**Kick-off: robot arm for printing furniture from waste plastic**

A furniture workshop wants to make chairs and small tables directly from shredded refrigerator plastic (polystyrene). Its pieces are too big for a desktop printer. We will build a floor-standing, six-axis robot arm that extrudes the plastic and lays it as one thick strand on the workshop floor. We expect to build 20 a year.

**Work**
- Pointing straight down, the nozzle reaches everything between 1.5 and 2.0 m from the turning axis, from the floor to 1 m above it.
- The arm turns through at least 270°.
- The extruder delivers 5 kg/h at 230 °C. Shreds waiting to be melted stay below 60 °C.
- The nozzle returns to a point within ±1 mm, so that strands land on each other.

**Load and speed**
- Payload is 120 kg, with its centre up to 200 mm in front of the tool flange and 200 mm off its axis. The workshop will also mount other tools.
- For short moves between jobs, the three main axes reach 90°/s, the next two 120°/s and the last 180°/s.

**Interfaces**
- Tool flange to ISO 9409-1-125-6-M10.
- The site has 400 V three-phase, cooling water at 2 bar and dried air. Controllers stand in a separate cabinet.
- Footprint at most 1.4 × 1.2 m. The floor may be drilled.
- Complete robot at most 2,400 kg, for the floor and the lifting gear.

**Safety and surroundings**
- No axis may drop when power fails.
- If the control fails at full turning speed, the arm must still stop at the end of its turn without damage to its main structure.
- Overheating must be cut off independently of the control.
- It works indoors, among plastic dust.

Processes, suppliers and layout are open.

The designer's answer:

**What the load does to each joint**

The payload weighs 120 × 9.81 = 1.18 kN. Printing itself is slow and light, so holding a stretched arm sizes the drives.

I set the links first: shoulder 270 mm out and 1,000 mm above the base's underside, lower arm 900 mm, then 270 mm up and 1,300 mm along to the wrist centre. The nozzle hangs 764 mm below the flange axis. With the nozzle on the floor and the flange pointing sideways, it covers radii from 1.33 to 2.25 m.

**Keeping the forearm's moment off the shoulder**

The obvious layout puts the elbow drive at the elbow. The shoulder then carries the payload at 0.82 + 1.81 m, or 3.1 kN·m, plus 0.7 kN·m for the 86 kg of motor and reducer.

I put that drive in the turret instead, opposite the shoulder drive. It turns a crank, and a rear link parallel to the lower arm tilts the elbow housing. The shoulder now feels the payload only at the elbow's lever: 1.18 × 0.82 = 0.97 kN·m.

All three main axes use the same 30 N·m servo and 185:1 cycloidal reducer: 30 × 185 × 0.85 = 4.7 kN·m. At the elbow the payload takes 1.18 × 1.81 = 2.1 kN·m. The remaining 2.6 would hold the roughly 250 kg of elbow, forearm and wrist with their centre 1 m out. It lies nearer, since the wrist motors sit behind the elbow, and two weights on the crank balance part of it.

**Springs for the lean**

With the arm's own weight, I estimate 4.6 kN·m at the shoulder at 65° lean. The drive can just hold that, with nothing left for acceleration. A counterweight giving 4 kN·m at 0.6 m would weigh about 700 kg and break the mass limit.

Two spring balancers pull on the elbow pins instead. Each holds two nested springs and gives about 9 kN at full lean, on a 0.236 m lever: 2 × 9 × 0.236 = 4.2 kN·m.

**Turning, and stopping the turn**

A crossed-roller slewing ring, 410 × 510 × 45 mm, carries the turret, so the turn reducer needs no main bearings. Cables and hoses wind about one and three quarter times round a pedestal in the base and breathe like a clock spring. A slip ring would need water passages and thermocouple contacts as well.

Two degrees past each end of the 300° turn, a lug meets a steel crush tube, 32 × 26 mm. Its 273 mm² yield at about 97 kN. I estimate that it absorbs 3.3 kJ, against about 2.7 kJ in the stretched, loaded arm and its motor's rotor. It is then replaced. A motor still driving at its peak of 11.8 kN·m adds up to 11.8 × 26/282 = 1.1 kJ, so before release the tube must take at least 3.8 kJ.

**A wrist driven from behind the elbow**

Two 11.5 kg motors at the wrist would add 0.3 kN·m to the elbow's load and crowd the tool. All three wrist motors sit on a deck behind the elbow housing. One rolls the forearm. The others turn two nested shafts, then bevel and spur gears in the wrist fork.

- **Roll:** 8 N·m × 124 × 0.8 = 794 N·m.
- **Bend:** 8 × 123 × 0.75 = 738 N·m.
- **Twist:** limited by its reducer to 412 N·m.

The payload's worst lever about the bend axis is √(442² + 200²) = 485 mm, or 571 N·m. The roughly 47 kg that swing with it add at most 112 N·m. Twist needs 1.18 × 200 = 236 N·m.

The forearm rolls on a crossed roller bearing with a static moment rating of 19 kN·m. The payload brings 2.0 kN·m and the forearm and wrist about 1.2 more.

**Melting shreds on the flange**

A fixed extruder would need a heated hose flexing over every joint. A small one on the flange, about 50 kg, fits the payload.

A Ø29.7 screw turns at 1,400 / 30 = 47 rpm. Its final channel is 2.35 mm deep, which drags about 2.2 cm³/s, or 7.5 kg/h before back pressure. Melting 5 kg/h takes about 2 kJ/kg·K × 210 K × 5 kg/h = 0.6 kW; two 1 kW band heaters cover it.

Heat must not climb into the hopper. A neck in the barrel, Ø42 over the Ø30 bore, has a fifth of the full wall's section and passes about 220 W. Water circulating in a jacket above the neck takes that with a 3 K rise at 1 l/min.

Each heating zone has its own limit probe. Either one opens both heater lines at 280 °C, and the cut-out is reset by hand.

**Castings for twenty a year**

Turret, lower arm, crank and link are sand-cast ductile iron. Base and weights are grey iron. Elbow housing, forearm, fork and wrist body are A356 aluminium, because their weight loads every joint before them.

Casting gives closed, hollow sections with few joints, and 20 a year don't justify permanent moulds. It asks for even walls (14 to 16 mm in the turret, about 12 in the lower arm, 11 in the forearm) and machined lands that stand proud. Opposed bearing seats are finished in line. The turret stands about 1 m tall on the machine, which needs that much room under its spindle.

Shafts, pins and barrel are turned, small plates laser cut, and the hopper welded from stainless sheet. Servos, reducers, bearings, bevel gears, heaters and gearmotor are bought.

**Leads across six joints**

The turn loop ends at plugs behind a hatch in the turret, so the arm's harness can be changed without opening the base. Leads climb inside the lower arm and cross the elbow in conduits. The extruder's power, thermocouple cable and two hoses continue outside the forearm, with one slack loop each for roll, bend and twist.

**Assembly and service**

The floor plate is anchored first, then base, cable loop, slewing ring, table, turn drive and turret. Crank and lower arm go between the turret's cheeks, and their drives enter from outside. Elbow, link, weights and balancers follow.

The wrist is built on a bench with both long shafts and bolted on. Rear gears, motor deck and motors close it. Each gear room has a grease inlet and outlet. Backup cells sit on the turret's hatch.

**Check against the brief**

- **Working space:** met by geometry, 1.33 to 2.25 m at the floor and wider at 1 m height.
- **Turn:** met, 300°.
- **Payload:** the torque is met on the wrist and elbow; the shoulder's 4.6 kN·m estimate is to be confirmed by weighing, and the tilting load on the bearings of the bend and twist reducers with their maker.
- **Speed:** to be tested. 90°/s needs 2,775 motor rpm, 120°/s 2,480 and 180°/s 2,870, of 3,000 allowed, but rated torque ends at 1,400 rpm on the main motors and 1,900 on the wrist's; the torque left above that is to be worked out from their curves.
- **±1 mm:** to be tested. Play in the bend axis's three spur meshes in the fork gives 0.2 mm at the nozzle. The long twist shaft winds up by 0.6 mm there at rated torque. The reducers' lost motion is still to be added, from their makers' data.
- **5 kg/h and shreds below 60 °C:** to be tested.
- **Flange:** met, ISO 9409-1-125-6-M10.
- **Site supplies:** met for 400 V and the separate cabinet, and a coupling takes the dried air. Water at 1 l/min isn't shown: about 19 m of 4 mm bore hose alone takes some 1.5 of the 2 bar, fittings and glycol more, so before release the loss is to be worked out and the hose widened to suit.
- **Footprint:** met, 1,190 × 1,060 mm.
- **Mass:** met, 2,080 kg estimated.
- **Power failure:** each of the six servos has a spring-applied brake; that they hold the full payload is to be tested.
- **Turn overrun:** to be tested once the crush tube takes 3.8 kJ.
- **Independent heat cut-out:** met, at 280 °C with its own probes and supply.
- **Dust:** to be tested. The arm's rotary joints are sealed except the roll bearing, which lies open behind a 2 mm gap and must get a seal. The balancer rods have no wipers. Each balancer's head must get one before release. With the arm upright, the rod's spanner flats dip into the head, so the bush must be shortened to seat the wiper below them.

I accept some weak spots, but three of them need a change. The front buffer takes only about 100 J, the loaded arm and its motor's rotor at about 30°/s, and is renewed after a harder blow. At the full 90°/s they bring nine times that, so before release the front stop must be made to take at least 0.9 kJ, and its push on turret and lower arm worked out. The rear stop's block buffer takes about 600 J and must be raised likewise; the elbow's, of the same size, are to be worked out. Cable loops bend tightly near the ends of travel and are wear parts; their tightest radii are still to be checked against the makers' limits. The hopper holds about 6.5 litres, so a chair needs topping up. Whoever does that stands beside a barrel at 230 °C, so before release the band heaters and the nozzle's holder below them must get a guard against touch, and the hopper is filled only while the fence's open gate keeps the drives off. The turret has thick places far from a feeder, so the first casting is to be sectioned. The model doesn't yet include the changes required before release: it still has the 3.3 kJ crush tubes, the 4 mm bore water hoses, the 100 J front and 600 J rear buffers and the unshortened balancer bushes, and it lacks the rod wipers, the roll bearing's seal and the guard round the band heaters and nozzle holder.

design.py (build123d, millimetres) builds the pieces and their assembly, and ends with product, the parts list, where each made piece names the folder of its shop programs. Its other words: bodies: what moves as one, the first standing still; joins: how the copies of a body hold; joints: a tree, each at 0 in the pose drawn; loops: pins that close a linkage; couples: gears, screws, belts and cables; springs: their two ends; order: each copy with the way it comes from, and how far; show: about six seconds of the product at work; stands: false if it is held, hung or bolted down; mounted: what a wall, door or bench holds; yearly: how many are made in a year; spec: the ratings, loads, sizes and flows of such a product; drives: what moves each axis; tools: tool points with their payload; harnesses: wires and cables with their ends, holds and runs, cut to length; tolerances: datums, sizes and fits that matter, by piece. Part 1 of 6:

FILE: design.py
"""Six-axis arm of the 120 kg class, with a parallelogram elbow drive, two spring balancers and a granule extruder on its flange."""

from collections import namedtuple
from functools import cache
from itertools import accumulate, pairwise
from math import acos, atan2, cos, degrees, hypot, pi, radians, sin, sqrt, tan

from build123d import *


# A machined feature: "seat" (a fit, with a lead-in), "recess", "counterbore" (its mouth chamfered), "drill", "blind", "ream", "tap" (blind), "tap through", "fine tap through" or "slot" (from one spot to the other); the tool enters at mouth.
Cut = namedtuple("Cut", "kind d axis spots mouth floor")
Servo = namedtuple("Servo", "square flange spigot circle hole shaft shaft_length length cap")
Reducer = namedtuple("Reducer", "flange_d flange body_d body carrier_d output back pilot")
Plug = namedtuple("Plug", "thread nut body rise reach")
CENTRE = [(0, 0)]


def polar(r, angle):
    return r * cos(radians(angle)), r * sin(radians(angle))


def swung(u, v, angle):
    return polar(hypot(u, v), angle + degrees(atan2(v, u)))


def ring_of(circle, count, first=0, about=(0, 0)):
    return [(about[0] + u, about[1] + v) for u, v in (polar(circle / 2, first + 360 * k / count) for k in range(count))]


def grid(us, vs):
    return [(u, v) for u in us for v in vs]


def four(u, v):
    return grid((u, -u), (v, -v))


def both_sides(half):
    return [*half, *((p[0], -p[1], *p[2:]) for p in reversed(half))]


def oblong(u0, u1, v0, v1, r=0):
    return [(u0, v0, r), (u1, v0, r), (u1, v1, r), (u0, v1, r)]


def zero_mark(axis, spot, level, side):
    """A drilled dot. The two of an axis line up at its zero, well within one turn of the motor; the encoder's own angle does the rest."""
    return Cut("blind", 4, axis, [spot], level + side, level - 1.5 * side)


def drain(axis, spot, mouth, end):
    """A drilled way from a sump, with the thread for its plug."""
    return [Cut("drill", DRAIN_D, axis, [spot], mouth, end), Cut("fine tap through", DRAIN_PLUG[0], axis, [spot], mouth, mouth + DRAIN_PLUG[1] + 2)]


def hole_and_slot(kind, d, axis, dowels, mouth, floor):
    """The first dowel places the piece. The second clocks it, in a slot that points at the first and takes up the scatter of their distance."""
    (a, b), (u, v) = dowels
    return [Cut(kind, d, axis, dowels[:1], mouth, floor), Cut("slot", d, axis, ring_of(SLOT_PLAY, 2, degrees(atan2(v - b, u - a)), (u, v)), mouth, floor)]


# Outlines are corners (u, v, radius). Turned profiles are a start level, then (diameter, end level) step by step.

# ---- Links and pose
SHOULDER_OUT, SHOULDER_UP, ARM_LENGTH, FOREARM_UP, FOREARM_LENGTH, FLANGE_OUT, LINK_MID = 270, 1000, 900, 270, 1300, 242, 85
TURN, LEAN, DIP, ROLL, BEND, TWIST = -29, 32, 38, -19, 112, -42
# Dip counts from the level. The controller keeps dip less lean between -60 and 50, so the elbow reaches its ends with the shoulder's help.
# Stops back up both ends of the turn, of the lean and of dip less lean, and the upper end of the dip; the ends of the wrist are kept by the controller's limits and the brakes.
TURN_RANGE, LEAN_RANGE, DIP_RANGE, ROLL_RANGE, BEND_RANGE, TWIST_RANGE = (-150, 150), (-50, 65), (-30, 115), (-240, 240), (-120, 120), (-270, 270)

# ---- Standard parts and fits; cap screws are grade 12.9, and every thread away from the barrel gets a sealing threadlocker
PITCH = {3: 0.5, 4: 0.7, 5: 0.8, 6: 1, 8: 1.25, 10: 1.5, 12: 1.75, 16: 2, 20: 2.5}
FINE_PITCH = {10: 1, 20: 1.5}
CAP_HEAD = {3: (5.5, 2.5), 4: (7, 3), 5: (8.5, 4), 6: (10, 5), 8: (13, 6), 10: (16, 8), 12: (18, 10), 16: (24, 14), 20: (30, 17)}  # ISO 4762: head, key
CLEAR = {3: 3.4, 4: 4.5, 5: 5.5, 6: 6.6, 8: 9, 10: 11, 12: 13.5, 16: 17.5, 20: 22}
NUT = {16: (24, 14.8), 20: (30, 18)}  # ISO 4032
EDGE, ROUGH_EDGE, LEAD_IN = 0.5, 1.5, 0.8  # chamfers of a machined edge, of a plasma-cut or cast one, and at a fit
SLOT_PLAY = 2  # a dowel's slot is so much longer than wide
SLIP, CASE_SLIP, TIGHT = 0.04, 0.16, 0.01  # off a shaft and off a large spigot that slip in; on a shaft that is pressed in
PRESS, LIGHT_PRESS, SEAL_PRESS = 0.03, 0.02, 0.2  # off the seat of a large and of a small outer ring; on a shaft seal's rubber rim
LOCK_WASHER, EARTH_LUG, LUG_BARREL = (6.4, 11, 0.7), (6.5, 11, 1), (6, 10, 16)  # DIN 6798 A, DIN 46234
SHIM = 0.5  # shims are picked at assembly from 0.3 to 0.8, and drawn at their mean
SPIGOT_CORD, CORD_STEP = 2, (5.6, 1.5)  # an O-ring round a spigot lies in a step so much wider and deep: squeezed by a quarter
CASE_GROOVE = -5.4, -2.6  # of the same O-ring, under a wrist reducer's flange
MAIN_KEY, MOTOR_KEY, HUB_KEY, SMALL_KEY, TAIL_KEY, DRIVE_KEY = (10, 8, 32), (6, 6, 28), (8, 7, 18), (6, 6, 22), (5, 5, 20), (8, 7, 56)  # DIN 6885 A; those of the wrist bear under 65 MPa at rated torque
KEY_SUNK = 0.6  # share of a key's height that lies in the shaft
B6201, B6204, B6306, B6807, B6912 = (12, 32, 10), (20, 47, 14), (30, 72, 19), (35, 47, 7), (60, 85, 13)
B30206, B30212 = (30, 62, 17.25, 16, 14), (60, 110, 23.75, 22, 19)  # bore, outside, width in all, of the cone, of the cup
GE30 = 30, 47, 22, 18, 40.7  # ISO 12240-1: bore, outside, width of the inner and of the outer ring, ball
LINK_SEAL, ELBOW_SEAL, HAND_SEAL, FEED_SEAL = (40, 62, 7), (70, 110, 10), (60, 85, 8), (40, 62, 7)  # DIN 3760

# ---- Floor plate
PLATE, PLATE_T = oblong(-595, 595, -530, 530, 6), 40
PAD, PAD_T, PAD_AT = 230, 48, 245
PAD_OUTLINE = oblong(-PAD / 2, PAD / 2, -PAD / 2, PAD / 2, 5)
ANCHORS, LEVELLERS, ANCHOR_TOP, LEVELLER_TOP = four(550, 475), four(495, 455), 75, 105

# ---- Base
FOOT, FOOT_T, FOOT_BOLTS = 280, 35, [(250, 212), (212, 250)]
FOOT_DOWELS = [(250, 250), (-250, -250)]
BASE_D, BASE_ROOM, BASE_FLOOR, BASE_RIM_D, BASE_RIM, BASE_TOP, BASE_MOUTH = 520, 490, 20, 572, 188, 216, 440
FRAME_HALF, FRAME_OUT, FRAME_RIB = 185, 272, 13
BASE_WINDOW = oblong(-28, 28, 75, 115, 4)
PORCH_OUT, PORCH_HALF, PORCH_WINDOW = 370, 150, oblong(-125, 125, 26, 166, 12)  # the connector box at the rear
PEDESTAL = (0, (130, 138), (236, 188))
CARRIER_R, CARRIER_ANGLES = 100, [gap + a for gap in (60, 180, 300) for a in (-17, 0, 17)]
# Grease goes into a main reducer beside the motor and leaves on the output side, by a sump behind the carrier's pilot; that of the turn drains by a pipe under the base
SUMP_FLOOR, DRAIN_D, DRAIN_PLUG = (156, 176), 9, (10, 8)
PIPE_D, PIPE_TOP, PIPE_THREAD, PIPE_BEND, PIPE_END, PIPE_CLAMP, PIPE_CLAMP_AT = 16, 174, 20, 40, -300, ([0], 16, 14), (-262, 0)
PIPE_LOW = -PIPE_D / 2 - 4
PANEL, PANEL_T, PANEL_SCREWS = oblong(-150, 150, 8, 185, 6), 4, grid((-138, 138), (40, 150))
SOCKETS, SOCKET_HOLE, SOCKET_BACK, SOCKET_MOUTH, SOCKET_SCREWS = [(-35, 96), (35, 96)], (35, 112), 14, 28, four(16, 65)  # heavy-duty housings, size 24 B
WATER_PORTS, COUPLING_BACK = [(-95, 80), (-95, 115)], 22
WEEP_HOLES = [(95, 330), (227, 0)]  # under the couplings and in the floor
RING_D, RING_RACE, RING_BORE, RING_H, RING_STEP, RING_SEAT = 510, 459, 410, 45, 7, 213  # each ring lies in a seat, one in the base and one in the table
RING_VEE = (0, 15), (14, 22), (0, 29)  # the crossed rollers' track
RING_OUTER, RING_INNER, RING_SUNK, RING_FLUTES = ring_of(486, 12, 15), ring_of(430, 12, 15), 27, ring_of(RING_D + 4, 12)
# Two degrees past each end of the turn, the lug meets a steel tube that yields at 100 kN, folds at 160 kN at most and takes 3.3 kJ over 26 mm; it is then renewed
CRUSH_D, CRUSH_BORE, CRUSH_LENGTH, CRUSH_FLOOR, CRUSH_R, CRUSH_UP, LUG_HALF = 32, 26, 45, 5, 282, 234, 72
STOP_ANGLE, STOP_TOP, STOP_BOLTS = TURN_RANGE[1] + 2 - 90, 251, [(-22, 337), (22, 337)]
STOP_BLOCK = [(s * x, y, 4) for s in (1, -1) for x, y in [swung(u, LUG_HALF + CRUSH_LENGTH, STOP_ANGLE) for u in (262, 345)][::s]]
EARTH_AT = [polar(150, 100)]
LOOP_R, LOOP_ANGLE = 178, 45  # from this clamp the cables wind one and three quarter times round the pedestal, and breathe like a clock spring
LOOP_CLAMP, ARM_CLAMP, CONDUIT_CLAMP = ([0], 38, 27), ([0], 26, 19), ([-30, 0, 30], 26, 52)  # bores, their size, screws from the middle
LOOP_SCREWS = [polar(LOOP_R + s * LOOP_CLAMP[2], LOOP_ANGLE) for s in (-1, 1)]
GLIDE_D, GLIDE_BORE, GLIDE_T, GLIDE_SCREWS = 436, 240, 2, [polar(130, a) for a in (165, 285)]
GLIDE_WASHER = 6.4, 18, 1.6  # ISO 7093
BASE_CUTS = [
    Cut("drill", CLEAR[20], "z", [p for u, v in FOOT_BOLTS for p in four(u, v)], FOOT_T, 0),
    Cut("ream", 16, "z", FOOT_DOWELS, FOOT_T, 0),
    Cut("seat", RING_D, "z", CENTRE, BASE_TOP, RING_SEAT),
    Cut("seat", 100, "z", CENTRE, PEDESTAL[-1][1], SUMP_FLOOR[1]),
    Cut("tap through", PIPE_D, "z", CENTRE, *SUMP_FLOOR[::-1]),
    Cut("tap", 6, "z", ring_of(2 * PIPE_CLAMP[2], 2, 90, PIPE_CLAMP_AT), 0, 14),
    Cut("drill", 12, "z", WEEP_HOLES, 0, PORCH_WINDOW[0][1]),
    Cut("tap", 16, "z", [polar(CARRIER_R, a) for a in CARRIER_ANGLES], PEDESTAL[-1][1], PEDESTAL[-1][1] - 33),
    Cut("tap", 10, "z", RING_OUTER, RING_SEAT, RING_SEAT - 16),
    Cut("tap", 20, "z", STOP_BOLTS, BASE_TOP, BASE_TOP - 34),
    Cut("tap through", 6, "z", LOOP_SCREWS + GLIDE_SCREWS + EARTH_AT, 0, BASE_FLOOR),
    zero_mark("x", (0, 199), -BASE_RIM_D / 2, -1),
    Cut("tap", 6, "y", PANEL_SCREWS, PORCH_OUT, PORCH_OUT - 15),
]

# ---- Main drives; a reducer's levels count from its seat toward the motor
MAIN = Reducer(325, 25, 284, -70, 245, -90, 10, 100)
MAIN_RATIO, MAIN_SPIGOT, MAIN_O_RING = 185, 31, (264, 3)
CARRIER_O_RING, SUMP, SUMP_DRAIN = (224, 3), 20, 13  # the ring lies round the bolts in the output face; depth of the sumps in arm and crank, and of their drains
CASE_SCREWS = ring_of(304, 16, 11.25)
PLANET_AT, PLANET_D, PLANET_FACE = 66, 100, (12, 24)
MAIN_PINION = (10, (31.6, 28), (54, 74))
MOTOR_FACE, MOUNT_FACE, MOUNT_BOSS, GREASE_PORTS = 80, 45, 240, [(0, 105), (0, -105)]  # inlet, air vent
MAIN_SERVO = Servo(176, 18, 114.3, 200, 13.5, 35, 48, 312, 380)
WRIST_SERVO = Servo(130, 12, 110, 145, 9, 22, 58, 185, 228)
BRAKE_SOCKET_AT, SOCKET_H, BRAKE_LENGTH, SERVO_PILOT = 57, 16, 55, 5
POWER_PLUG, SIGNAL_PLUG = Plug(23, 36, 30, 48, 40), Plug(17, 27, 22, 34, 30)
MAIN_KEY_AT, MOTOR_KEY_AT = -28, -40

# ---- Table and turret
TABLE_D, TABLE_LOW, TABLE_SEAT, TABLE_TOP = 630, 253, RING_SEAT + RING_H, 278
TURRET_SCREWS, RISER_AT, RISER_HOLE = ring_of(530, 16, 11.25), [(-186, 0)], 42
TURRET_DOWELS = ring_of(530, 2, 135)
LUG, LUG_LOW, LUG_SCREWS = [(258, -LUG_HALF, 4), (305, -LUG_HALF, 6), (314, 0, 250), (305, LUG_HALF, 6), (258, LUG_HALF, 4)], 218, [polar(297, a) for a in (-11, 0, 11)]
LUG_DOWEL, LUG_DOWELS = (16, 40), [(275, -24), (275, 24)]  # hardened, they take the blow and shear at 500 kN; the screws only hold the lug up
LUG_DOWEL_ZONE = 0.02  # position of their holes
HANGER_ANGLE, HANGER_R, HANGER_LOW, HANGER_T, HANGER_SCREWS = 228, 168, 184, 36, [(18, -10), (18, 10)]
HANGER = [(-35, HANGER_LOW, 2), (35, HANGER_LOW, 2), (35, 208, 4), (30, 219, 12), (30, TABLE_SEAT, 4), (-8, TABLE_SEAT, 4), (-8, 205, 12), (-35, 205, 4)]  # passes the ring's bore
# The turn loop ends on a stand on the table: two sockets side by side, and the two water couplings well below them. A leak runs out by a notch in the turret's foot
STAND_AT, STAND_T, STAND_TOE, STAND_SCREWS = -45, 5, 26, [(-18, 190), (12, 190)]
STAND = [(170, TABLE_TOP), (212, TABLE_TOP), (212, 578, 6), (99, 578, 6), (99, 420, 6), (170, 336, 20)]
STAND_SOCKETS, STAND_PORTS, FOOT_NOTCH = [(124, 500), (187, 500)], [(191, 325), (191, 355)], oblong(-12, 12, TABLE_TOP - 8, TABLE_TOP + 8, 4)
TABLE_CUTS = [
    Cut("seat", MAIN.body_d, "z", CENTRE, TABLE_TOP, TABLE_LOW),
    Cut("tap through", 12, "z", CASE_SCREWS + TURRET_SCREWS, TABLE_TOP, TABLE_LOW),
    Cut("drill", CLEAR[10], "z", RING_INNER, TABLE_TOP, TABLE_LOW),
    Cut("drill", CLEAR[12], "z", LUG_SCREWS, TABLE_TOP, TABLE_LOW),
    Cut("drill", CLEAR[6], "z", [swung(HANGER_R + u, v, HANGER_ANGLE) for u, v in HANGER_SCREWS], TABLE_TOP, TABLE_LOW),
    Cut("ream", 12, "z", TURRET_DOWELS, TABLE_TOP, TABLE_LOW),
    Cut("seat", LUG_DOWEL[0] - LIGHT_PRESS, "z", LUG_DOWELS, TABLE_TOP, TABLE_LOW),  # P7: the table holds the dowels
    Cut("tap through", 8, "z", STAND_SCREWS, TABLE_TOP, TABLE_LOW),
    Cut("seat", RING_RACE, "z", CENTRE, TABLE_LOW, TABLE_SEAT),
    zero_mark("y", (0, 265), -TABLE_D / 2, -1),
    Cut("seat", RISER_HOLE, "z", RISER_AT, TABLE_TOP, TABLE_LOW),
]
TURRET_FLANGE_D, TURRET_FLANGE, TURRET_WALL, TURRET_ROOF_HOLE = 570, 297, 14, 340
TURRET_SPOT_D, TURRET_SEAT = 21, TURRET_FLANGE - 1.5  # spot faces under the screws' heads
DRUM = [(480, TABLE_TOP), (480, 570), (456, 630), (456, 700)]
APRON = [(412, [(20, -196, 25), (318, -196, 28), (362, 22, 900), (318, 243, 28), (20, 243, 25)]),
         (865, [(85, -167, 25), (440, -167, 28), (486, 40, 800), (440, 247, 28), (85, 247, 25)])]
APRON_RIB, APRON_NOTCHES = [(215, -42), (280, -30, 12), (280, 30, 12), (215, 42)], [(332, -212), (332, 259)]
CHEEK_MID, CHEEK_IN, CHEEK_SEAT, CHEEK_OUT, HOOD_OUT, CHEEK_R, HOOD_R, MOTOR_WELL = 40, 125, 155, 203, 250, 182, 191, 331
HOOD_CUT = [(470, 1150), (380, 1085), (170, 820), (170, 780), (470, 780)]
HOOD_SCREW = ring_of(HOOD_R + MOTOR_WELL / 2, 1, 135, (SHOULDER_OUT, SHOULDER_UP))
CRANK_NOTCH, NOTCH_R = [(40, 772), (270, 867), (270, 950), (40, 950)], 12
SERVO_WAY = MAIN_SERVO.square + 40  # the turn servo lifts out this way; toward the crank it runs out square and flush into the notch
# The floor of the trough under the hubs and a bulkhead behind the cable way tie the two cheeks together
TROUGH_R, TROUGH_FLOOR, CABLE_WAY, BULKHEAD = 178, 26, [(165, -25, 54), (355, -25, 54), (355, 85, 54), (165, 85, 10)], oblong(122, 152, 702, 900, 8)
DECK_SLOPE, DECK_BUFFER, BUFFER = 30, (432, 850), (46, 28)
# The other stops are block buffers: each takes about 600 J at half its height, and nothing else meets within that stroke
BLOCK, BLOCK_H, BLOCK_FOOT, BLOCK_SCREWS = oblong(-43, 43, -25, 25, 5), 64, 8, [(-27, 0), (27, 0)]
BLOCK_TAPS = Cut("tap", 8, "z", BLOCK_SCREWS, 0, -15)
BACK_BUFFER, BACK_SLOPE = (-191, 136), 3.5  # the edge of the hub's opening lands on it 1.5 degrees past the rear end
BACK_PILLAR, BACK_PILLAR_SIDES = [(-44, 0), (-44, -24, 10), (10, -90), (44, -90), (44, 0)], (-25, 45)  # it stands on the apron and leans on the cheek
ROOF_BUFFER, ROOF_BEAM = (-220, 703), oblong(-250, -190, -75, 75, 12)  # the inner weight lands on it half a degree past the upper end of the dip; a beam bridges the hatch
SHOULDER_AT = [(SHOULDER_OUT, SHOULDER_UP)]
PIVOT_UP, PIVOT_R, PIVOT_IN, PIVOT_OUT = 240, 36, 168, 290
PIVOT_AT = [(SHOULDER_OUT, SHOULDER_UP + PIVOT_UP)]
ENTRY_AT, ENTRY_PAD, ENTRY_PLATE, ENTRY_SCREWS, ENTRY_WINDOW = (205, 715), 225, oblong(-60, 60, -85, 85, 8), four(47, 72), oblong(-30, 30, -55, 58, 12)
ENTRY_BLOCK, ENTRY_BLOCK_H, ENTRY_BORE, ENTRY_HOLE, ENTRY_BLOCK_SCREWS = oblong(-24, 24, -52, 54, 5), 24, 17, [(0, 34)], [(0, 8), (0, -38)]
ENTRY_PORT = [(0, 70)]  # a spare port, plugged
HATCH_UP, HATCH_PAD, HATCH, HATCH_WINDOW, HATCH_SCREWS = 560, -250, oblong(-95, 95, -110, 110, 10), oblong(-70, 70, -85, 85, 14), four(82, 97)
BRIDGE, BRIDGE_LEVELS, BRIDGE_AT, BRIDGE_HOLE = (250, 320), (656, 670), [(285, 30)], 34  # it carries the cable bush, and is thinner than the walls that it joins
SHEET_T = 4
TURRET_FOOT_CUTS = [Cut("drill", CLEAR[12], "z", TURRET_SCREWS, TABLE_TOP, TURRET_FLANGE), *hole_and_slot("ream", 12, "z", TURRET_DOWELS, TABLE_TOP, TURRET_FLANGE)]
TURRET_SPOT_FACES = Cut("recess", TURRET_SPOT_D, "z", TURRET_SCREWS, TURRET_FLANGE, TURRET_SEAT)
TURRET_CUTS = [
    zero_mark("x", (CHEEK_MID - CHEEK_OUT + 60, SHOULDER_UP), SHOULDER_OUT - HOOD_R, -1),
    Cut("tap", 6, "x", [(u, HATCH_UP + v) for u, v in HATCH_SCREWS], HATCH_PAD, HATCH_PAD + 15),
    Cut("tap", 10, "y", HOOD_SCREW, CHEEK_MID + HOOD_OUT, CHEEK_MID + HOOD_OUT - 19),
    *(cut for s in (1, -1) for cut in (
        Cut("recess", MOTOR_WELL, "y", SHOULDER_AT, CHEEK_MID + s * HOOD_OUT, CHEEK_MID + s * CHEEK_SEAT),
        Cut("seat", MAIN.body_d, "y", SHOULDER_AT, CHEEK_MID + s * CHEEK_SEAT, CHEEK_MID + s * CHEEK_IN),
        Cut("tap through", 12, "y", [(SHOULDER_OUT + u, SHOULDER_UP + v) for u, v in CASE_SCREWS], CHEEK_MID + s * CHEEK_SEAT, CHEEK_MID + s * CHEEK_IN),
        Cut("seat", 30, "y", PIVOT_AT, s * PIVOT_OUT, s * (PIVOT_OUT - 31)),
        Cut("tap", 12, "y", PIVOT_AT, s * (PIVOT_OUT - 31), s * (PIVOT_OUT - 59)),
        Cut("drill", 12, "y", [(ENTRY_AT[0] + u, ENTRY_AT[1] + v) for u, v in ENTRY_PORT], CHEEK_MID + s * ENTRY_PAD, CHEEK_MID + s * (ENTRY_PAD - 42)),
        Cut("tap", 8, "y", [(ENTRY_AT[0] + u, ENTRY_AT[1] + v) for u, v in ENTRY_SCREWS], CHEEK_MID + s * ENTRY_PAD, CHEEK_MID + s * (ENTRY_PAD - 15)))),
]

# ---- Encoder backup, on the turret's hatch
BATTERY, BATTERY_H, BATTERY_SCREWS, BATTERY_LEAD = oblong(-45, 45, -75, 75, 5), 72, [(-56, 0), (56, 0)], [(0, -60)]
BOARD, BOARD_T, BOARD_SCREWS, BOARD_HOLE, STANDOFF = (100, 60), 1.6, four(45, 25), 3.2, 10

# ---- Lower arm; rows are level, half depth, left, right, corner radius
ARM_ROWS = [(0, 160, -76, 156, 14), (100, 146, -76, 156, 20), (205, 122, -79, 157, 34), (300, 107, -136, 170, 44), (420, 98, -174, 184, 46),
            (560, 92, -192, 194, 42), (700, 89, -199, 199, 34), (1000, 88, -200, 200, 24)]
ARM_WALL, ARM_ROOM, HUB_R, HUB_SIDES, HUB_POCKET, WEB = 12, (168, 672), 170, (-80, 160), 300, (CHEEK_MID - CHEEK_SEAT - MAIN.output, 7)
HUB_OPENING = [(0, 0), (-175, 250), (-300, 0), (-200, -300), (300, -300), (300, -140)]  # for crank and cables
CRANK_WAY = [(0, 0), (72, 101), (-170, 312), (-300, 0)]  # lets the elbow close to 40 degrees and on into its buffer
HAUNCH = [(-140, 160), (-78, 160), (-96, 330), (-140, 330)]  # the rear wall thickens inward toward the hub, where both openings cut into it
CROTCH, PRONG_IN, PRONG_OUT, PRONG_R = 690, 120, 205, 90
CROTCH_SLOT, CROTCH_AT, GLAND_T = oblong(7, 39, -45, 45, 14), 23, 10
ARM_CLAMP_AT, CLAMP_LUG = (17, 35, 118), (26, 62, 14)  # the clamp's screws look out through the hub's opening; the lug's depth, top and half height
LINK_STOP, LINK_STOP_UP = -148, 448  # the rear link meets its buffer within a degree past either end of dip less lean
STOP_PAD, STOP_PAD_SIDES = [(130, 70), (195, 118, 6), (118, 215), (100, 215)], (-22, 50)  # lands flat on the buffer 1.5 degrees past the forward end
ELBOW_AT, ELBOW_PIN_SCREWS = [(0, ARM_LENGTH)], ring_of(130, 6)
ARM_CUTS = [
    Cut("recess", 260, "y", CENTRE, WEB[0] - 3, WEB[0]),
    Cut("seat", MAIN.pilot, "y", CENTRE, WEB[0], WEB[0] + SUMP),
    *drain("x", (WEB[0] + SUMP_DRAIN, 0), -HUB_R, 2 - MAIN.pilot / 2),
    Cut("tap through", 16, "y", [polar(CARRIER_R, 90 + a) for a in CARRIER_ANGLES], *WEB),
    Cut("tap", 6, "x", ring_of(2 * ARM_CLAMP[2], 2, about=ARM_CLAMP_AT[1:]), ARM_CLAMP_AT[0], ARM_CLAMP_AT[0] + 14),
    Cut("tap", 8, "x", [(LINK_MID, LINK_STOP_UP + u) for u, _ in BLOCK_SCREWS], LINK_STOP, LINK_STOP - BLOCK_TAPS.floor),
    zero_mark("x", (-64, 0), -HUB_R, -1),
    zero_mark("x", (-140, ARM_LENGTH), -ARM_ROWS[-1][1], -1),
    Cut("tap through", 6, "z", [(CROTCH_AT, s * (CONDUIT_CLAMP[2] + 4)) for s in (1, -1)], CROTCH, ARM_ROOM[1]),
    *(cut for s in (1, -1) for cut in (
        Cut("seat", 70, "y", ELBOW_AT, s * PRONG_OUT, s * PRONG_IN),
        Cut("tap", 8, "y", [(u, ARM_LENGTH + v) for u, v in ELBOW_PIN_SCREWS], s * PRONG_OUT, s * (PRONG_OUT - 18)))),
]
LUG_IN, LUG_OUT, ELBOW_SHOULDER, DISC_T = 62, 116, 80, 6
EYE_SIDES = (304.5, 335.5)
BALANCER_SIDE = sum(EYE_SIDES) / 2
EYE_CLAMP = BALANCER_SIDE + GE30[2] / 2  # a washer clamps the inner ring of each eye's bearing to the pin's shoulder, so nothing runs on the pin
EYE_JOURNAL = (34, EYE_CLAMP - GE30[2]), (GE30[0] - SLIP / 2, EYE_CLAMP - 0.5)
# At elbow and link, a pin's shoulder bears on the cone, and the shim under its flange sets the preload.
ELBOW_PIN = (ELBOW_SHOULDER + 2, (60 - SLIP / 2, ELBOW_SHOULDER + B30212[2]), (70 - SLIP, PRONG_OUT + SHIM), (164, PRONG_OUT + 14), (56, EYE_SIDES[0]), *EYE_JOURNAL)

# ---- Crank, weights and rear link
LINK_PIVOT, LINK_HALF, LINK_EYE, LINK_BAR, LINK_LAND, EAR_IN, EAR_OUT = (-420, 35), 28, 96, (52, 50), 3, 30, 65
CRANK_SIDES, CRANK_HUB = (65, CHEEK_MID + CHEEK_SEAT + MAIN.output), 250
CRANK_ROOM = CRANK_SIDES[0] - 4, CRANK_SIDES[1] + 3  # sides of its notches in turret and lower arm
CRANK_ARM = [(-30, 112), (-310, 38), (-310, -52), (-30, -112)]
EAR_TOP, CRANK_SLOT = [(-285, -56, 12), (-285, 40, 12), (-334, 40, 20), (-405, 100, 60), (-556, 156, 25), (-604, 134, 25)], -325
INNER_EAR, OUTER_EAR = [*EAR_TOP, (-592, 82, 25), (-376, -47, 40)], [*EAR_TOP, (-588, 42, 25), (-440, -54, 40)]  # the inner ear passes over the turn servo
# The outer weight steps down from a tall outline to a low one: with the elbow right into its buffer, both pass the balancer
WEIGHT_TOP = [(-455, 69, 70), (-509, 144, 30), (-591, 268, 12), (-635, 238, 20)]
WEIGHT_TALL = [(-590, 42, 40), (-445, -52, 60), (-349, -90, 14), (-411, 4, 12), *WEIGHT_TOP, (-635, 100, 60)]
WEIGHT_LOW = [(-598, 22, 40), (-463, -66, 60), (-370, -84, 14), (-426, -14, 12), (-480, 28, 70), (-534, 108, 30), (-588, 182, 12), (-622, 168, 20), (-630, 96, 60)]
WEIGHT_INNER = [(-378, -48, 40), (-330, -44, 14), (-358, 16, 30), *WEIGHT_TOP, (-622, 97, 40)]
WEIGHT_W, OUTER_BOLTS, INNER_BOLTS = 210, [(-572, 117), (-558, 66), (-444, -29)], [(-572, 117), (-510, 76), (-372, -16)]
OUTER_CORES = [(52, (-500, 24), 100), (36, (-506, 88), 80), (44, (-590, 190), 80), (36, OUTER_BOLTS[0], 80), (36, OUTER_BOLTS[1], 180)]  # diameter, place, depth from the back
INNER_CORES = [(50, (-440, 26), 180), (50, (-584, 186), 180), *((44, spot, 180) for spot in INNER_BOLTS[:2])]
WEIGHT_ROWS = [(0, 0, 0), (79, 0, 2), (86, 0.12, 3), (102, 0.72, 3.5), (116, 0.92, 4), (134, 1, 4.5), (WEIGHT_W - 5, 1, 6), (WEIGHT_W, 1, 10)]  # level, share of the low outline, draft
LINK_PIN, LINK_PIN_SCREWS = (-EAR_OUT + 1, (30 - SLIP / 2, LINK_LAND + B30206[2]), (LINK_SEAL[0] - SLIP, EAR_OUT + SHIM), (90, EAR_OUT + 10)), ring_of(66, 4)
LINK_PIN_CUTS = [
    Cut("seat", LINK_SEAL[0], "y", [LINK_PIVOT], LINK_MID + EAR_OUT, LINK_MID - EAR_IN),
    Cut("seat", 30, "y", [LINK_PIVOT], LINK_MID + EAR_OUT, LINK_MID - EAR_OUT),
    Cut("tap", 6, "y", ring_of(66, 4, about=LINK_PIVOT), LINK_MID + EAR_OUT, LINK_MID + EAR_OUT - 14),
]
CRANK_CUTS = [
    Cut("seat", MAIN.pilot, "y", CENTRE, CRANK_SIDES[1], CRANK_SIDES[1] - SUMP),
    *drain("z", (0, CRANK_SIDES[1] - SUMP_DRAIN), -CRANK_HUB / 2, 2 - MAIN.pilot / 2),
    Cut("tap through", 16, "y", [polar(CARRIER_R, a) for a in CARRIER_ANGLES], *CRANK_SIDES[::-1]),
    *(Cut("tap through", 20, "y", bolts, LINK_MID + s * EAR_OUT, LINK_MID + s * EAR_IN) for bolts, s in ((OUTER_BOLTS, 1), (INNER_BOLTS, -1))),
    *LINK_PIN_CUTS,
]
LINK_CUTS = [*(Cut("seat", B30206[1] - PRESS, "y", CENTRE + ELBOW_AT, s * LINK_HALF, s * LINK_LAND) for s in (1, -1)), Cut("recess", 55, "y", CENTRE + ELBOW_AT, LINK_LAND, -LINK_LAND),
             Cut("tap through", 6, "x", CENTRE + ELBOW_AT, LINK_EYE / 2, 26)]

# ---- Balancers; levels count from the lower pivot
BALANCER_RUN = ARM_LENGTH * sin(radians(LEAN)), ARM_LENGTH * cos(radians(LEAN)) - PIVOT_UP
BALANCER_LENGTH = hypot(*BALANCER_RUN)
STROKE = [hypot(ARM_LENGTH * sin(radians(a)), ARM_LENGTH * cos(radians(a)) - PIVOT_UP) - BALANCER_LENGTH for a in (0, LEAN_RANGE[1])]
CAN_D, CAN_BORE, CAN, CAN_RIM, CAN_THREAD, CAN_THREAD_END, HEAD = 190, 178, (95, 580), 615, 182, 122, (570, 588)
FOOT_LEVELS, SPRING_PILOTS, PILOT_H = (85, 99, 114), (135, 103), 8  # the foot's underside and its thread; piston and head centre each spring in its bore
EYE_T, EYE_SHANK, EYE_BORE, STUD, STUD_HUB = 30, 70, 42, 30, 44
EYE = [(-35, -32, 29), (35, -32, 29), (20, EYE_SHANK, 2), (-20, EYE_SHANK, 2)]
ROD_D, ROD_LENGTH, ROD_BUSH = 32, 487, 40
GUIDE_BAND = (177.5, 174.5, -11.8, -2.2)
PISTON = (-17, (176.3, -12), (GUIDE_BAND[1], -2), (176.3, 3), (SPRING_PILOTS[0], 3 + PILOT_H), (SPRING_PILOTS[1], 3 + 2 * PILOT_H), (STUD_HUB, STUD))
ROD_FOOT = BALANCER_LENGTH - EYE_SHANK + STUD - ROD_LENGTH
SPRING_FOOT = ROD_FOOT + PISTON[3][1]
SPRING_FITTED, SPRING_FREE = HEAD[0] - SPRING_FOOT, 550
OUTER_SPRING, INNER_SPRING = (168, 16, 9), (128, 12, 12)  # outside, wire, active coils; ground, peened and of opposite hands, 3.6 to 8.8 kN together
# Each thread of a balancer is tightened by flats and locked wherever it ends: eyes and foot by a brass-tipped set screw on the thread, the piston by a set screw jammed on the rod's end
FOOT_FLATS, PISTON_FLATS, ROD_FLATS = (36, EYE_SHANK, FOOT_LEVELS[0] - 1), (36, STUD - 10, STUD), (27, ROD_LENGTH - STUD - 10, ROD_LENGTH - STUD)
EYE_LOCK_AT, CAN_LOCK_AT, LOCK_SCREW, LOCK_TIP, JAM_SCREW = 48, 106, (6, 6), (2.9, 1.4), (20, 16)
BALANCER_PIN = (PIVOT_OUT - 30, (30 - SLIP, PIVOT_OUT), (62, EYE_SIDES[0]), *EYE_JOURNAL)
PIN_WASHER, IDLER_WASHER, FEED_WASHER = (13.5, 44, 4), (9, 28, 3), (11, 34, 3)  # ISO 7094
TAIL_WASHER, PLUG_RING, GEAR_WASHER = (5.3, 15, 1.2), (10.2, 14, 1), (6.4, 25, 2)  # ISO 7093, DIN 7603, mudguard washer

# ---- Elbow housing and the wrist's motors
AXIS_AT = [(0, FOREARM_UP)]
NOSE_D, NOSE, GEAR_ROOM, GEAR_ROOM_END, ROLL_SEAT, LOBE_D, PINION_ROOM = 300, (-60, 140), 244, 22, 58, 104, 82
DECK_LANDS, LAND_H = (283, 93), 3  # the deck lies on machined lands that stand proud of the cast face
MODULE, BACKLASH, FACE = 2, 0.05, 14  # each gear is thinned by so much: 0.1 a mesh
REAR_TEETH = (96, 24), (90, 30), (84, 36)  # wheel and pinion of roll, bend and twist; each pinion slides in clear of the wheels behind its own
MOTOR_ANGLES = (15, -57, -123)
MOTORS_AT = [(u, FOREARM_UP + v) for u, v in (polar(MODULE * sum(REAR_TEETH[0]) / 2, a) for a in MOTOR_ANGLES)]
DECK, DECK_SCREWS = (-80, NOSE[0]), [(u, FOREARM_UP + v) for u, v in (polar(136, a) for a in (52, 97, 142, 187, 270, 345))]
DECK_PORTS, DECK_DOWELS = [(-70, FOREARM_UP + 70), (-95, FOREARM_UP - 15)], [(u, FOREARM_UP + v) for u, v in (polar(134, a) for a in (165, 330))]
SADDLE = [(-60, 215), (-60, 100), (-86, 40), (-86, -86, 85), (86, -86, 85), (92, 40, 60), (132, 160), (132, 215)]
SADDLE_ROOM = [(-42, 76, 10), (86, 76, 10), (114, 162, 20), (114, 230), (-42, 230)]
SADDLE_GAP = [(-100, -100), (140, -100), (140, 42), (72, 42, 6), (72, 100, 20), (-100, 100)]
TAIL = [(-30, 195), (-130, 188, 60), (-482, 92, 55), (-482, -26, 58), (-300, -26, 100), (-112, 58, 40), (-64, 98, 30), (-30, 104)]
TAIL_HALF, BAY_HALF, BAY_END, BAY_FLOOR, TAIL_RIB, RIB_PAD = LINK_MID + EAR_OUT, 136, -401, 96, oblong(-118, -86, 80, 96), 56
# Under the motors, a chord runs inside each wall from the saddle to a hollow cross beam, which bridges the link's slot
CHORD_IN, CHORD_ROOT = 84, [(-165, 36), (-50, 24), (-50, BAY_FLOOR), (-165, BAY_FLOOR)]
TAIL_WELL = both_sides([(50, CHORD_IN), (-150, CHORD_IN), (-275, 120, 60), (-326, 120, 16)])
SOCKET_LANE, LANE_FLOOR = oblong(-367, -310, -13, 13, 12), 85  # a motor's socket runs here as its pinion slides in
TAIL_CORE, LINK_SLOT = oblong(-467, -345, -8, 78, 30), [(-500, -100), (-320, -100), (-320, 26), (-358, 26, 4), (-358, 88, 36), (-500, 88)]
CLAMP_PAD, ELBOW_CLAMPS, ELBOW_NIPPLES = oblong(-14, 14, -29, 29, 5), [(-215, 126), (32, 225)], [(0, 102), (0, -102)]
TAIL_ROOT = [(-56, 201, 14), (-88, 192, 140), (-150, 182)]  # the top edge of each wall carries the link's pull: at its root it is as wide as the flank, and sweeps up into it
FLANK = [(-150, 48), (-112, 64), (-24, 104, 40), (14, 104, 40), (100, 165, 20), (100, 285), (-56, 285, 10), *TAIL_ROOT]
FLANK_PLAN = [(-150, BAY_HALF), (-150, 149), (-85, 162), (-20, 162), (100, 152), (100, 110), (-58, 110), (-58, BAY_HALF)]
TOP_BOLTS, TOP_PAD = grid((15, 118), (-68, 68)), 432
SIDE_BOLTS, SIDE_PAD = grid((-25, 90), (184, 322)), 168
TAIL_BOLTS, TAIL_PAD = grid((-165, -265), (62, 124)), 154
ROLL_UNIT = Reducer(250, 16, 210, -35, 190, 47, -35, 80)  # hollow; levels count toward the wrist
ROLL_RATIO, ROLL_CASE_SCREWS, ROLL_BOLTS = 31, ring_of(230, 12, 15), ring_of(120, 12, 15)
ROLL_MOUTH = 60  # the output's bore leaves the end of the hollow input open: an anvil backs it there while the bend shaft's tail bearing is pressed in
OUTPUT_O_RING, PILOT_O_RING = (140, 3), (90, 3)  # in the output faces of roll and bend, outside the bolts; the hollow roll has one inside them too
# A crossed roller bearing in the nose carries the forearm; the forearm's bolts clamp its inner ring against the reducer's output
RACE_BORE, RACE_D, RACE_W, RACE_CIRCLE, RACE_SCREWS, RACE_SUNK, NOSE_TIP_D = 160, 295, 35, 227.5, ring_of(270, 12), 10.8, 308
RACE_SEAT, RACE_VEE, RACE_NIPPLE = NOSE[1] - RACE_W, ((0, 7.5), (20, 17.5), (0, 27.5)), [(NOSE[1] - RACE_W / 2, FOREARM_UP)]
ELBOW_CUTS = [
    Cut("seat", RACE_D, "x", AXIS_AT, NOSE[1], RACE_SEAT),
    Cut("tap", 10, "x", [(u, FOREARM_UP + v) for u, v in RACE_SCREWS], RACE_SEAT, RACE_SEAT - 24),
    Cut("tap through", 6, "y", RACE_NIPPLE, -NOSE_TIP_D / 2, 1 - RACE_D / 2),
    Cut("recess", ROLL_UNIT.flange_d + 2, "x", AXIS_AT, RACE_SEAT, ROLL_SEAT),
    Cut("seat", ROLL_UNIT.body_d, "x", AXIS_AT, ROLL_SEAT, GEAR_ROOM_END),
    Cut("tap", 10, "x", [(u, FOREARM_UP + v) for u, v in ROLL_CASE_SCREWS], ROLL_SEAT, ROLL_SEAT - 23),
    Cut("tap", 8, "x", DECK_SCREWS, NOSE[0], NOSE[0] + 18),
    Cut("seat", 10, "x", DECK_DOWELS, NOSE[0], NOSE[0] + 12),
    Cut("tap", 12, "z", TOP_BOLTS, TOP_PAD, TOP_PAD - 19),
    Cut("tap", 6, "z", [((TAIL_RIB[0][0] + TAIL_RIB[1][0]) / 2, s * CONDUIT_CLAMP[2]) for s in (1, -1)], RIB_PAD, RIB_PAD + 16),
    Cut("tap through", 6, "z", ELBOW_NIPPLES, SADDLE[3][1], 2 - B30212[1] / 2),
    Cut("tap", 6, "y", [p for spot in ELBOW_CLAMPS for p in ring_of(2 * ARM_CLAMP[2], 2, 90, spot)], -SIDE_PAD, 14 - SIDE_PAD),
    zero_mark("x", (14 - LUG_OUT, 0), SADDLE[3][0], -1),
    zero_mark("y", (NOSE[1] - 7, FOREARM_UP), -NOSE_TIP_D / 2, -1),
    *LINK_PIN_CUTS,
    *(cut for s in (1, -1) for cut in (
        Cut("seat", B30212[1] - PRESS, "y", CENTRE, s * LUG_OUT, s * (ELBOW_SHOULDER - DISC_T)),
        Cut("tap", 12, "y", SIDE_BOLTS, s * SIDE_PAD, s * (SIDE_PAD - 15)),
        Cut("tap", 12, "y", TAIL_BOLTS[::2], s * TAIL_PAD, s * (TAIL_PAD - 15)),
        Cut("tap through", 12, "y", TAIL_BOLTS[1::2], s * TAIL_PAD, s * BAY_HALF))),
]
WHEELS_AT, WHEEL_HUB = (-6, -32, -53), 20  # rear faces of the wheels of roll, bend and twist
WHEEL_BORES, PINION_FOOT, PINION_HUB, PINION_LOCKS = (60, 30, 15), -59, 42, (-45, -30)  # a set screw bears on the key, behind the teeth or ahead of them
CIRCLIP_60, CIRCLIP_30 = (57, 69, 2), (28.6, 36, 1.5)  # DIN 471
CIRCLIP_47 = 41, 49.5, 1.75  # DIN 472

# ---- Forearm; levels count from the elbow
FOREARM_ROOT, WRIST_JOINT, FOREARM_FLANGE, FOREARM_FLANGE_D, FOREARM_WALL = NOSE[1] + 2, 800, 22, 250, 11
FOREARM_SKIN = [(288, FOREARM_ROOT), (288, 162), (276, 176), (266, 200), (259, 240), (198, 770), (206, WRIST_JOINT - FOREARM_FLANGE)]
WRIST_SCREWS, WRIST_PILOT, ROOT_WALL = ring_of(228, 8, 22.5), 170, 30
ROOT_LAND, ROOT_SPIGOT = 210, RACE_SEAT + 0.2  # the spigot stays short of the reducer, so that the land bears on the ring
FOREARM_CLAMP = (620, 117, 104)  # level, radius and angle from the top
CLAMP_TAPS = Cut("tap", 6, "z", ring_of(2 * ARM_CLAMP[2], 2, 90), 0, -13)
FOREARM_CUTS = [
    Cut("seat", ROLL_UNIT.pilot, "x", CENTRE, ROOT_SPIGOT, ROOT_SPIGOT + 8),
    Cut("tap", 12, "x", ROLL_BOLTS, ROOT_SPIGOT, ROOT_SPIGOT + 31),
    zero_mark("y", (FOREARM_ROOT + 8, 0), -FOREARM_SKIN[0][0] / 2, -1),
    Cut("seat", WRIST_PILOT, "x", CENTRE, WRIST_JOINT, WRIST_JOINT - 8),
    Cut("drill", CLEAR[10], "x", WRIST_SCREWS, WRIST_JOINT, WRIST_JOINT - FOREARM_FLANGE),
]

# ---- Wrist; levels count from the wrist's centre
WRIST_ROOT, THROAT, FORK_IN, FORK_FLOOR, FORK_OUT, COVER_TOP, COVER_WALL, RIM = WRIST_JOINT - FOREARM_LENGTH, -218, 104, 118, 155, 174, 6, 18
SIDE_TEETH, SMALL_IDLER_TEETH, LARGE_IDLER_TEETH, BEVEL_TEETH = 32, 49, 97, 28
*BEND_IDLERS, BEND_CROSS = accumulate(-MODULE * (a + b) / 2 for a, b in pairwise((SIDE_TEETH, LARGE_IDLER_TEETH, SMALL_IDLER_TEETH, SIDE_TEETH)))
*TWIST_IDLERS, TWIST_CROSS = accumulate(-MODULE * (a + b) / 2 for a, b in pairwise((SIDE_TEETH, SMALL_IDLER_TEETH, SMALL_IDLER_TEETH, SIDE_TEETH)))
LARGE_COVER = both_sides([(146, 151, 108), (-270, 138, 130), (-422, 84, 45)])
SMALL_COVER = both_sides([(103, 108, 100), (-330, 84, 78)])
LARGE_COVER_SCREWS = [*both_sides([(127, 82), (36, 139), (-110, 134), (-262, 128)]), (-413, 0)]

SMALL_COVER_SCREWS = [*both_sides([(66, 67), (-110, 86), (-304, 55)])]
LARGE_PLUGS, PLUG_THREAD, PLUG_BOSS = [(BEND_CROSS, 0), (-8, 100), (-8, -100)], 8, 165
SMALL_PLUGS, NECK_PLUGS, NECK_PLUG_SEAT = [(TWIST_CROSS, 0), (-130, -52)], grid((BEND_CROSS, TWIST_CROSS), (-40, 40)), -90  # each gear room has a grease inlet and an outlet
GASKET_T, GASKET_FITTED = 1, 0.8
NECK_ROWS = [(WRIST_ROOT + 30, 121, -121, 121, 118), (-410, 110, -116, 126, 80), (-330, 100, -110, 126, 40), (THROAT, 94, -110, 126, 26)]
NECK_COLLAR, NECK_CROWN, CROWN_SCREWS = 44, both_sides([(-380, 92), (-478, 62, 30)]), [(-438, -34), (-460, 16), (-438, 44)]
NECK_ROOMS, BEVEL_FRONT, BEVEL_BACK, BEVEL_FACE = [(-398, -325), (-293, -228)], 22, 48, 10
# Mitre gears: bore, hub, step at the back, key, start of the keyway. That of the hollow one is sunk in the hub only, and leaves 5 under the teeth
MITRE, HOLLOW_MITRE = (20, 45, 30, SMALL_KEY, 0), (30, 50, 44, HUB_KEY, BEVEL_BACK - HUB_KEY[2] - 0.5)
# The twist shaft is located at its mitre gear: the bearing lies between shoulder and circlip in a cartridge, and a dog-point screw in that one's groove. The tail bearing floats
CARTRIDGE_D, CARTRIDGE_END, DOG_AT, DOG_TIP, DOG, DOG_SCREW = 62, -296, -304, 28, (7, 5), (10, 25)
BEND_BEARING_AT, TWIST_BEARING_AT = BEND_CROSS - BEVEL_BACK - B6306[2], TWIST_CROSS - BEVEL_BACK - B6204[2]
RETAINER, RETAINER_SCREWS = (64, 106), ring_of(90, 3, 90)
QUILL_D, QUILL_TOP, QUILL_FLANGE, QUILL_CIRCLE, GEAR_LEVEL, GEAR_KEY_AT, BEVEL_KEY_AT = 60, 126, 88, 74, 142, 141, 36
# An idler's post is a stud M20 x 1.5 with a pilot, tightened by its flats to 30 kN
POST_THREAD, POST_PILOT, POST_FLATS = 20, 22, (30, 124, 134)
IDLER_POST = (FORK_IN, (POST_THREAD, FORK_FLOOR - 5), (17.7, FORK_FLOOR - 2.5), (POST_PILOT - SLIP / 2, FORK_FLOOR), (34, POST_FLATS[2]), (27, GEAR_LEVEL), (B6204[0] - SLIP / 2, GEAR_LEVEL + 13.5))
# An idler's bearing lies between a shoulder and a circlip in its hub; the groove is that of DIN 472 47 x 1.75
IDLER_HUB, IDLER_GROOVE = (62, GEAR_LEVEL + 20), (GEAR_LEVEL + B6204[2], GEAR_LEVEL + B6204[2] + CIRCLIP_47[2] + 0.1)
BEND_UNIT = Reducer(222, 12, 190, -48, 160, -62, 8, 60)
BEND_RATIO, BEND_CASE_SCREWS, BEND_BOLTS = 41, ring_of(206, 12, 15), ring_of(120, 6, 30)
WRIST_CUTS = [
    Cut("seat", WRIST_PILOT, "x", CENTRE, WRIST_ROOT, WRIST_ROOT + 8),
    Cut("tap", 10, "x", WRIST_SCREWS, WRIST_ROOT, WRIST_ROOT + 22),
    Cut("recess", RETAINER[1] + 6, "x", CENTRE, BEND_BEARING_AT - 3, BEND_BEARING_AT),
    Cut("seat", B6306[1], "x", CENTRE, BEND_BEARING_AT, BEND_CROSS - BEVEL_BACK),
    Cut("recess", RETAINER[0], "x", CENTRE, BEND_CROSS - BEVEL_BACK, NECK_ROOMS[0][0]),
    Cut("recess", CARTRIDGE_D, "x", CENTRE, NECK_ROOMS[0][1], NECK_ROOMS[1][0]),
    Cut("recess", 16, "y", NECK_PLUGS, -106, NECK_PLUG_SEAT),
    Cut("fine tap through", 10, "y", NECK_PLUGS, NECK_PLUG_SEAT, -70),
    zero_mark("y", (0, -122), -102, -1),
    Cut("tap", 6, "x", RETAINER_SCREWS, BEND_BEARING_AT, BEND_BEARING_AT + 15),
    Cut("recess", BEND_UNIT.flange_d + 6, "z", CENTRE, FORK_FLOOR + 3, FORK_FLOOR),
    Cut("seat", BEND_UNIT.body_d, "z", CENTRE, FORK_FLOOR, FORK_IN),
    Cut("tap through", 8, "z", BEND_CASE_SCREWS, FORK_FLOOR, FORK_IN),
    *(Cut("tap", 6, "z", screws, s * FORK_OUT, s * (FORK_OUT - 16)) for screws, s in ((LARGE_COVER_SCREWS, 1), (SMALL_COVER_SCREWS, -1))),
    Cut("recess", 20, "z", CROWN_SCREWS, FORK_OUT, FORK_OUT - 9),
    Cut("tap", 12, "z", CROWN_SCREWS, FORK_OUT - 9, FORK_OUT - 28),
    *(cut for x, s, end in ((BEND_CROSS, 1, 80), (TWIST_CROSS, -1, 80), (0, -1, FORK_IN)) for cut in (
        Cut("recess", QUILL_FLANGE + 4, "z", [(x, 0)], s * (FORK_FLOOR + 3), s * FORK_FLOOR),
        Cut("seat", QUILL_D, "z", [(x, 0)], s * FORK_FLOOR, s * end),
        Cut("tap" if x else "tap through", 6, "z", ring_of(QUILL_CIRCLE, 4, 45, (x, 0)), s * FORK_FLOOR, s * FORK_IN))),
    *(cut for x, s in (*grid(BEND_IDLERS, [1]), *grid(TWIST_IDLERS, [-1])) for cut in (
        Cut("recess", 36, "z", [(x, 0)], s * (FORK_FLOOR + 3), s * FORK_FLOOR),
        Cut("seat", POST_PILOT, "z", [(x, 0)], s * FORK_FLOOR, s * (FORK_FLOOR - 3)),
        Cut("fine tap through", POST_THREAD, "z", [(x, 0)], s * (FORK_FLOOR - 3), s * (FORK_IN if x > THROAT else 80)))),
]
DOG_CUTS = [Cut("recess", CLEAR[10], "z", [(DOG_AT, 0)], FORK_FLOOR + 3, DOG_TIP + DOG_SCREW[1]), Cut("tap through", DOG_SCREW[0], "z", [(DOG_AT, 0)], DOG_TIP + DOG_SCREW[1], DOG_TIP - 1)]
# The nested shafts are precision tubes with turned ends welded in; each is straightened, and its seats are ground and keyed between centres
BEND_TUBE, TWIST_TUBE, TUBE_SPIGOT = (35, 27, 40, FOREARM_LENGTH - 460), (16, 10, 0, FOREARM_LENGTH - 350), 20
TUBE_PLAY = 0.06

# ---- Wrist body and tool flange
HAND_HUB, HAND_HALF, HAND_END, HAND_TAIL, HAND_CAP_T = 222, 100, 166, -197, 10
HAND_SKIN = [(0, HAND_TAIL), (124, HAND_TAIL), (196, -158), (196, HAND_END), (0, HAND_END)]
HAND_ROOM, HAND_ROOM_LEVELS, HAND_BORE, HAND_BEARING, HAND_CAP_SCREWS = oblong(-150, 86, -66, 66, 25), (-52, 30), 80, -76, ring_of(102, 4, 45)
HAND_TAIL_ROOM = [(0, -166), (160, -166, 25), (160, -112, 12), (0, -112)]
HAND_PLUG_AT, HAND_PLUG_SEAT, HAND_BOSS = [(-125, -30)], 86, 112
# An outrigger holds the extruder's conduit outside the small cover, so that each loop crosses one axis and none reaches the heaters
OUTRIGGER = [(50, -80, 5), (50, -190, 30), (110, -237, 15), (144, -237, 5), (144, -181, 5), (85, -181, 10), (85, -92, 10), (104, -66, 8), (86, -46, 8)]
OUTRIGGER_CLAMP, OUTRIGGER_SCREWS, HAND_LUG, HAND_LUG_T = (130, -208), [(66, -86), (89, -63)], [(20, -85), (70, -99, 10), (104, -65, 10), (90, -25)], 22
TWIST_UNIT = Reducer(178, 56, 130, -8, 134, 58, 10, 60)  # levels count toward the flange
TWIST_RATIO, TWIST_CASE_SCREWS, TWIST_SUNK, FLANGE_SCREWS = 41, ring_of(158, 8, 22.5), 46, ring_of(104, 6, 15)
FLANGE_D, TOOL_SCREWS, TOOL_RECESS, TOOL_DOWEL = 160, ring_of(125, 6), 80, [(0, 62.5)]  # ISO 9409-1-125-6-M10: 160 h8, 80 H7
HAND_CUTS = [
    Cut("recess", BEND_UNIT.body_d + 6, "z", CENTRE, HAND_HALF, FORK_FLOOR + BEND_UNIT.output),
    Cut("seat", BEND_UNIT.pilot, "z", CENTRE, FORK_FLOOR + BEND_UNIT.output, FORK_FLOOR + BEND_UNIT.output - 6),
    Cut("tap through", 10, "z", BEND_BOLTS, FORK_FLOOR + BEND_UNIT.output, HAND_ROOM_LEVELS[1]),
    *(cut for s in (1, -1) for cut in (
        Cut("recess", 16, "y", HAND_PLUG_AT, s * HAND_BOSS, s * HAND_PLUG_SEAT),
        Cut("fine tap through", 10, "y", HAND_PLUG_AT, s * HAND_PLUG_SEAT, s * 64))),
    zero_mark("y", (0, -86), -HAND_HUB / 2, -1),
    Cut("seat", B6912[1] - PRESS, "z", CENTRE, -HAND_HALF, HAND_BEARING),
    Cut("seat", TWIST_UNIT.body_d, "x", CENTRE, HAND_END, FORK_FLOOR),
    Cut("seat", QUILL_D, "x", CENTRE, FORK_FLOOR, HAND_ROOM[1][0]),
    Cut("tap", 6, "x", ring_of(QUILL_CIRCLE, 4, 45), FORK_FLOOR, FORK_IN),
    Cut("tap", 8, "x", TWIST_CASE_SCREWS, HAND_END, HAND_END - 22),
    Cut("tap", 6, "x", OUTRIGGER_SCREWS, HAND_END, HAND_END - 14),
    Cut("recess", HAND_BORE + 6 + CORD_STEP[0], "x", CENTRE, HAND_TAIL, HAND_TAIL + CORD_STEP[1]),
    Cut("seat", HAND_BORE + 6, "x", CENTRE, HAND_TAIL + CORD_STEP[1], HAND_TAIL + 6),
    Cut("tap", 6, "x", HAND_CAP_SCREWS, HAND_TAIL, HAND_TAIL + 15),
]

# ---- Extruder; levels count from the middle of the tool flange
ADAPTER, ADAPTER_T, ADAPTER_PILOT, ADAPTER_SCREWS = oblong(-90, 90, -104, 136, 8), 24, 5, grid((-78, 78), (-92, 104))
ADAPTER_CHANNEL = 72  # half the width of the channel that takes the heads of the flange's screws
ADAPTER_DOWELS = [(50, -90), (-50, 104)]
BRACKET, BRACKET_T = [(48, 72, 5), (104, 26, 6), (139, 74, 6), (111, 94, 6), (48, 94, 5)], 8
BRACKET_SCREWS, BRACKET_CLAMP, BRACKET_SLANT = [(56, 84), (72, 84)], (108, 58), -35
HOPPER_R, HOPPER_T, HOPPER_PLATE, HOPPER_LOW, HOPPER_TOP, SCREW_OUT = 54, 2, 10, -285, 118, 171
HOPPER_BACK = ADAPTER_T + HOPPER_PLATE
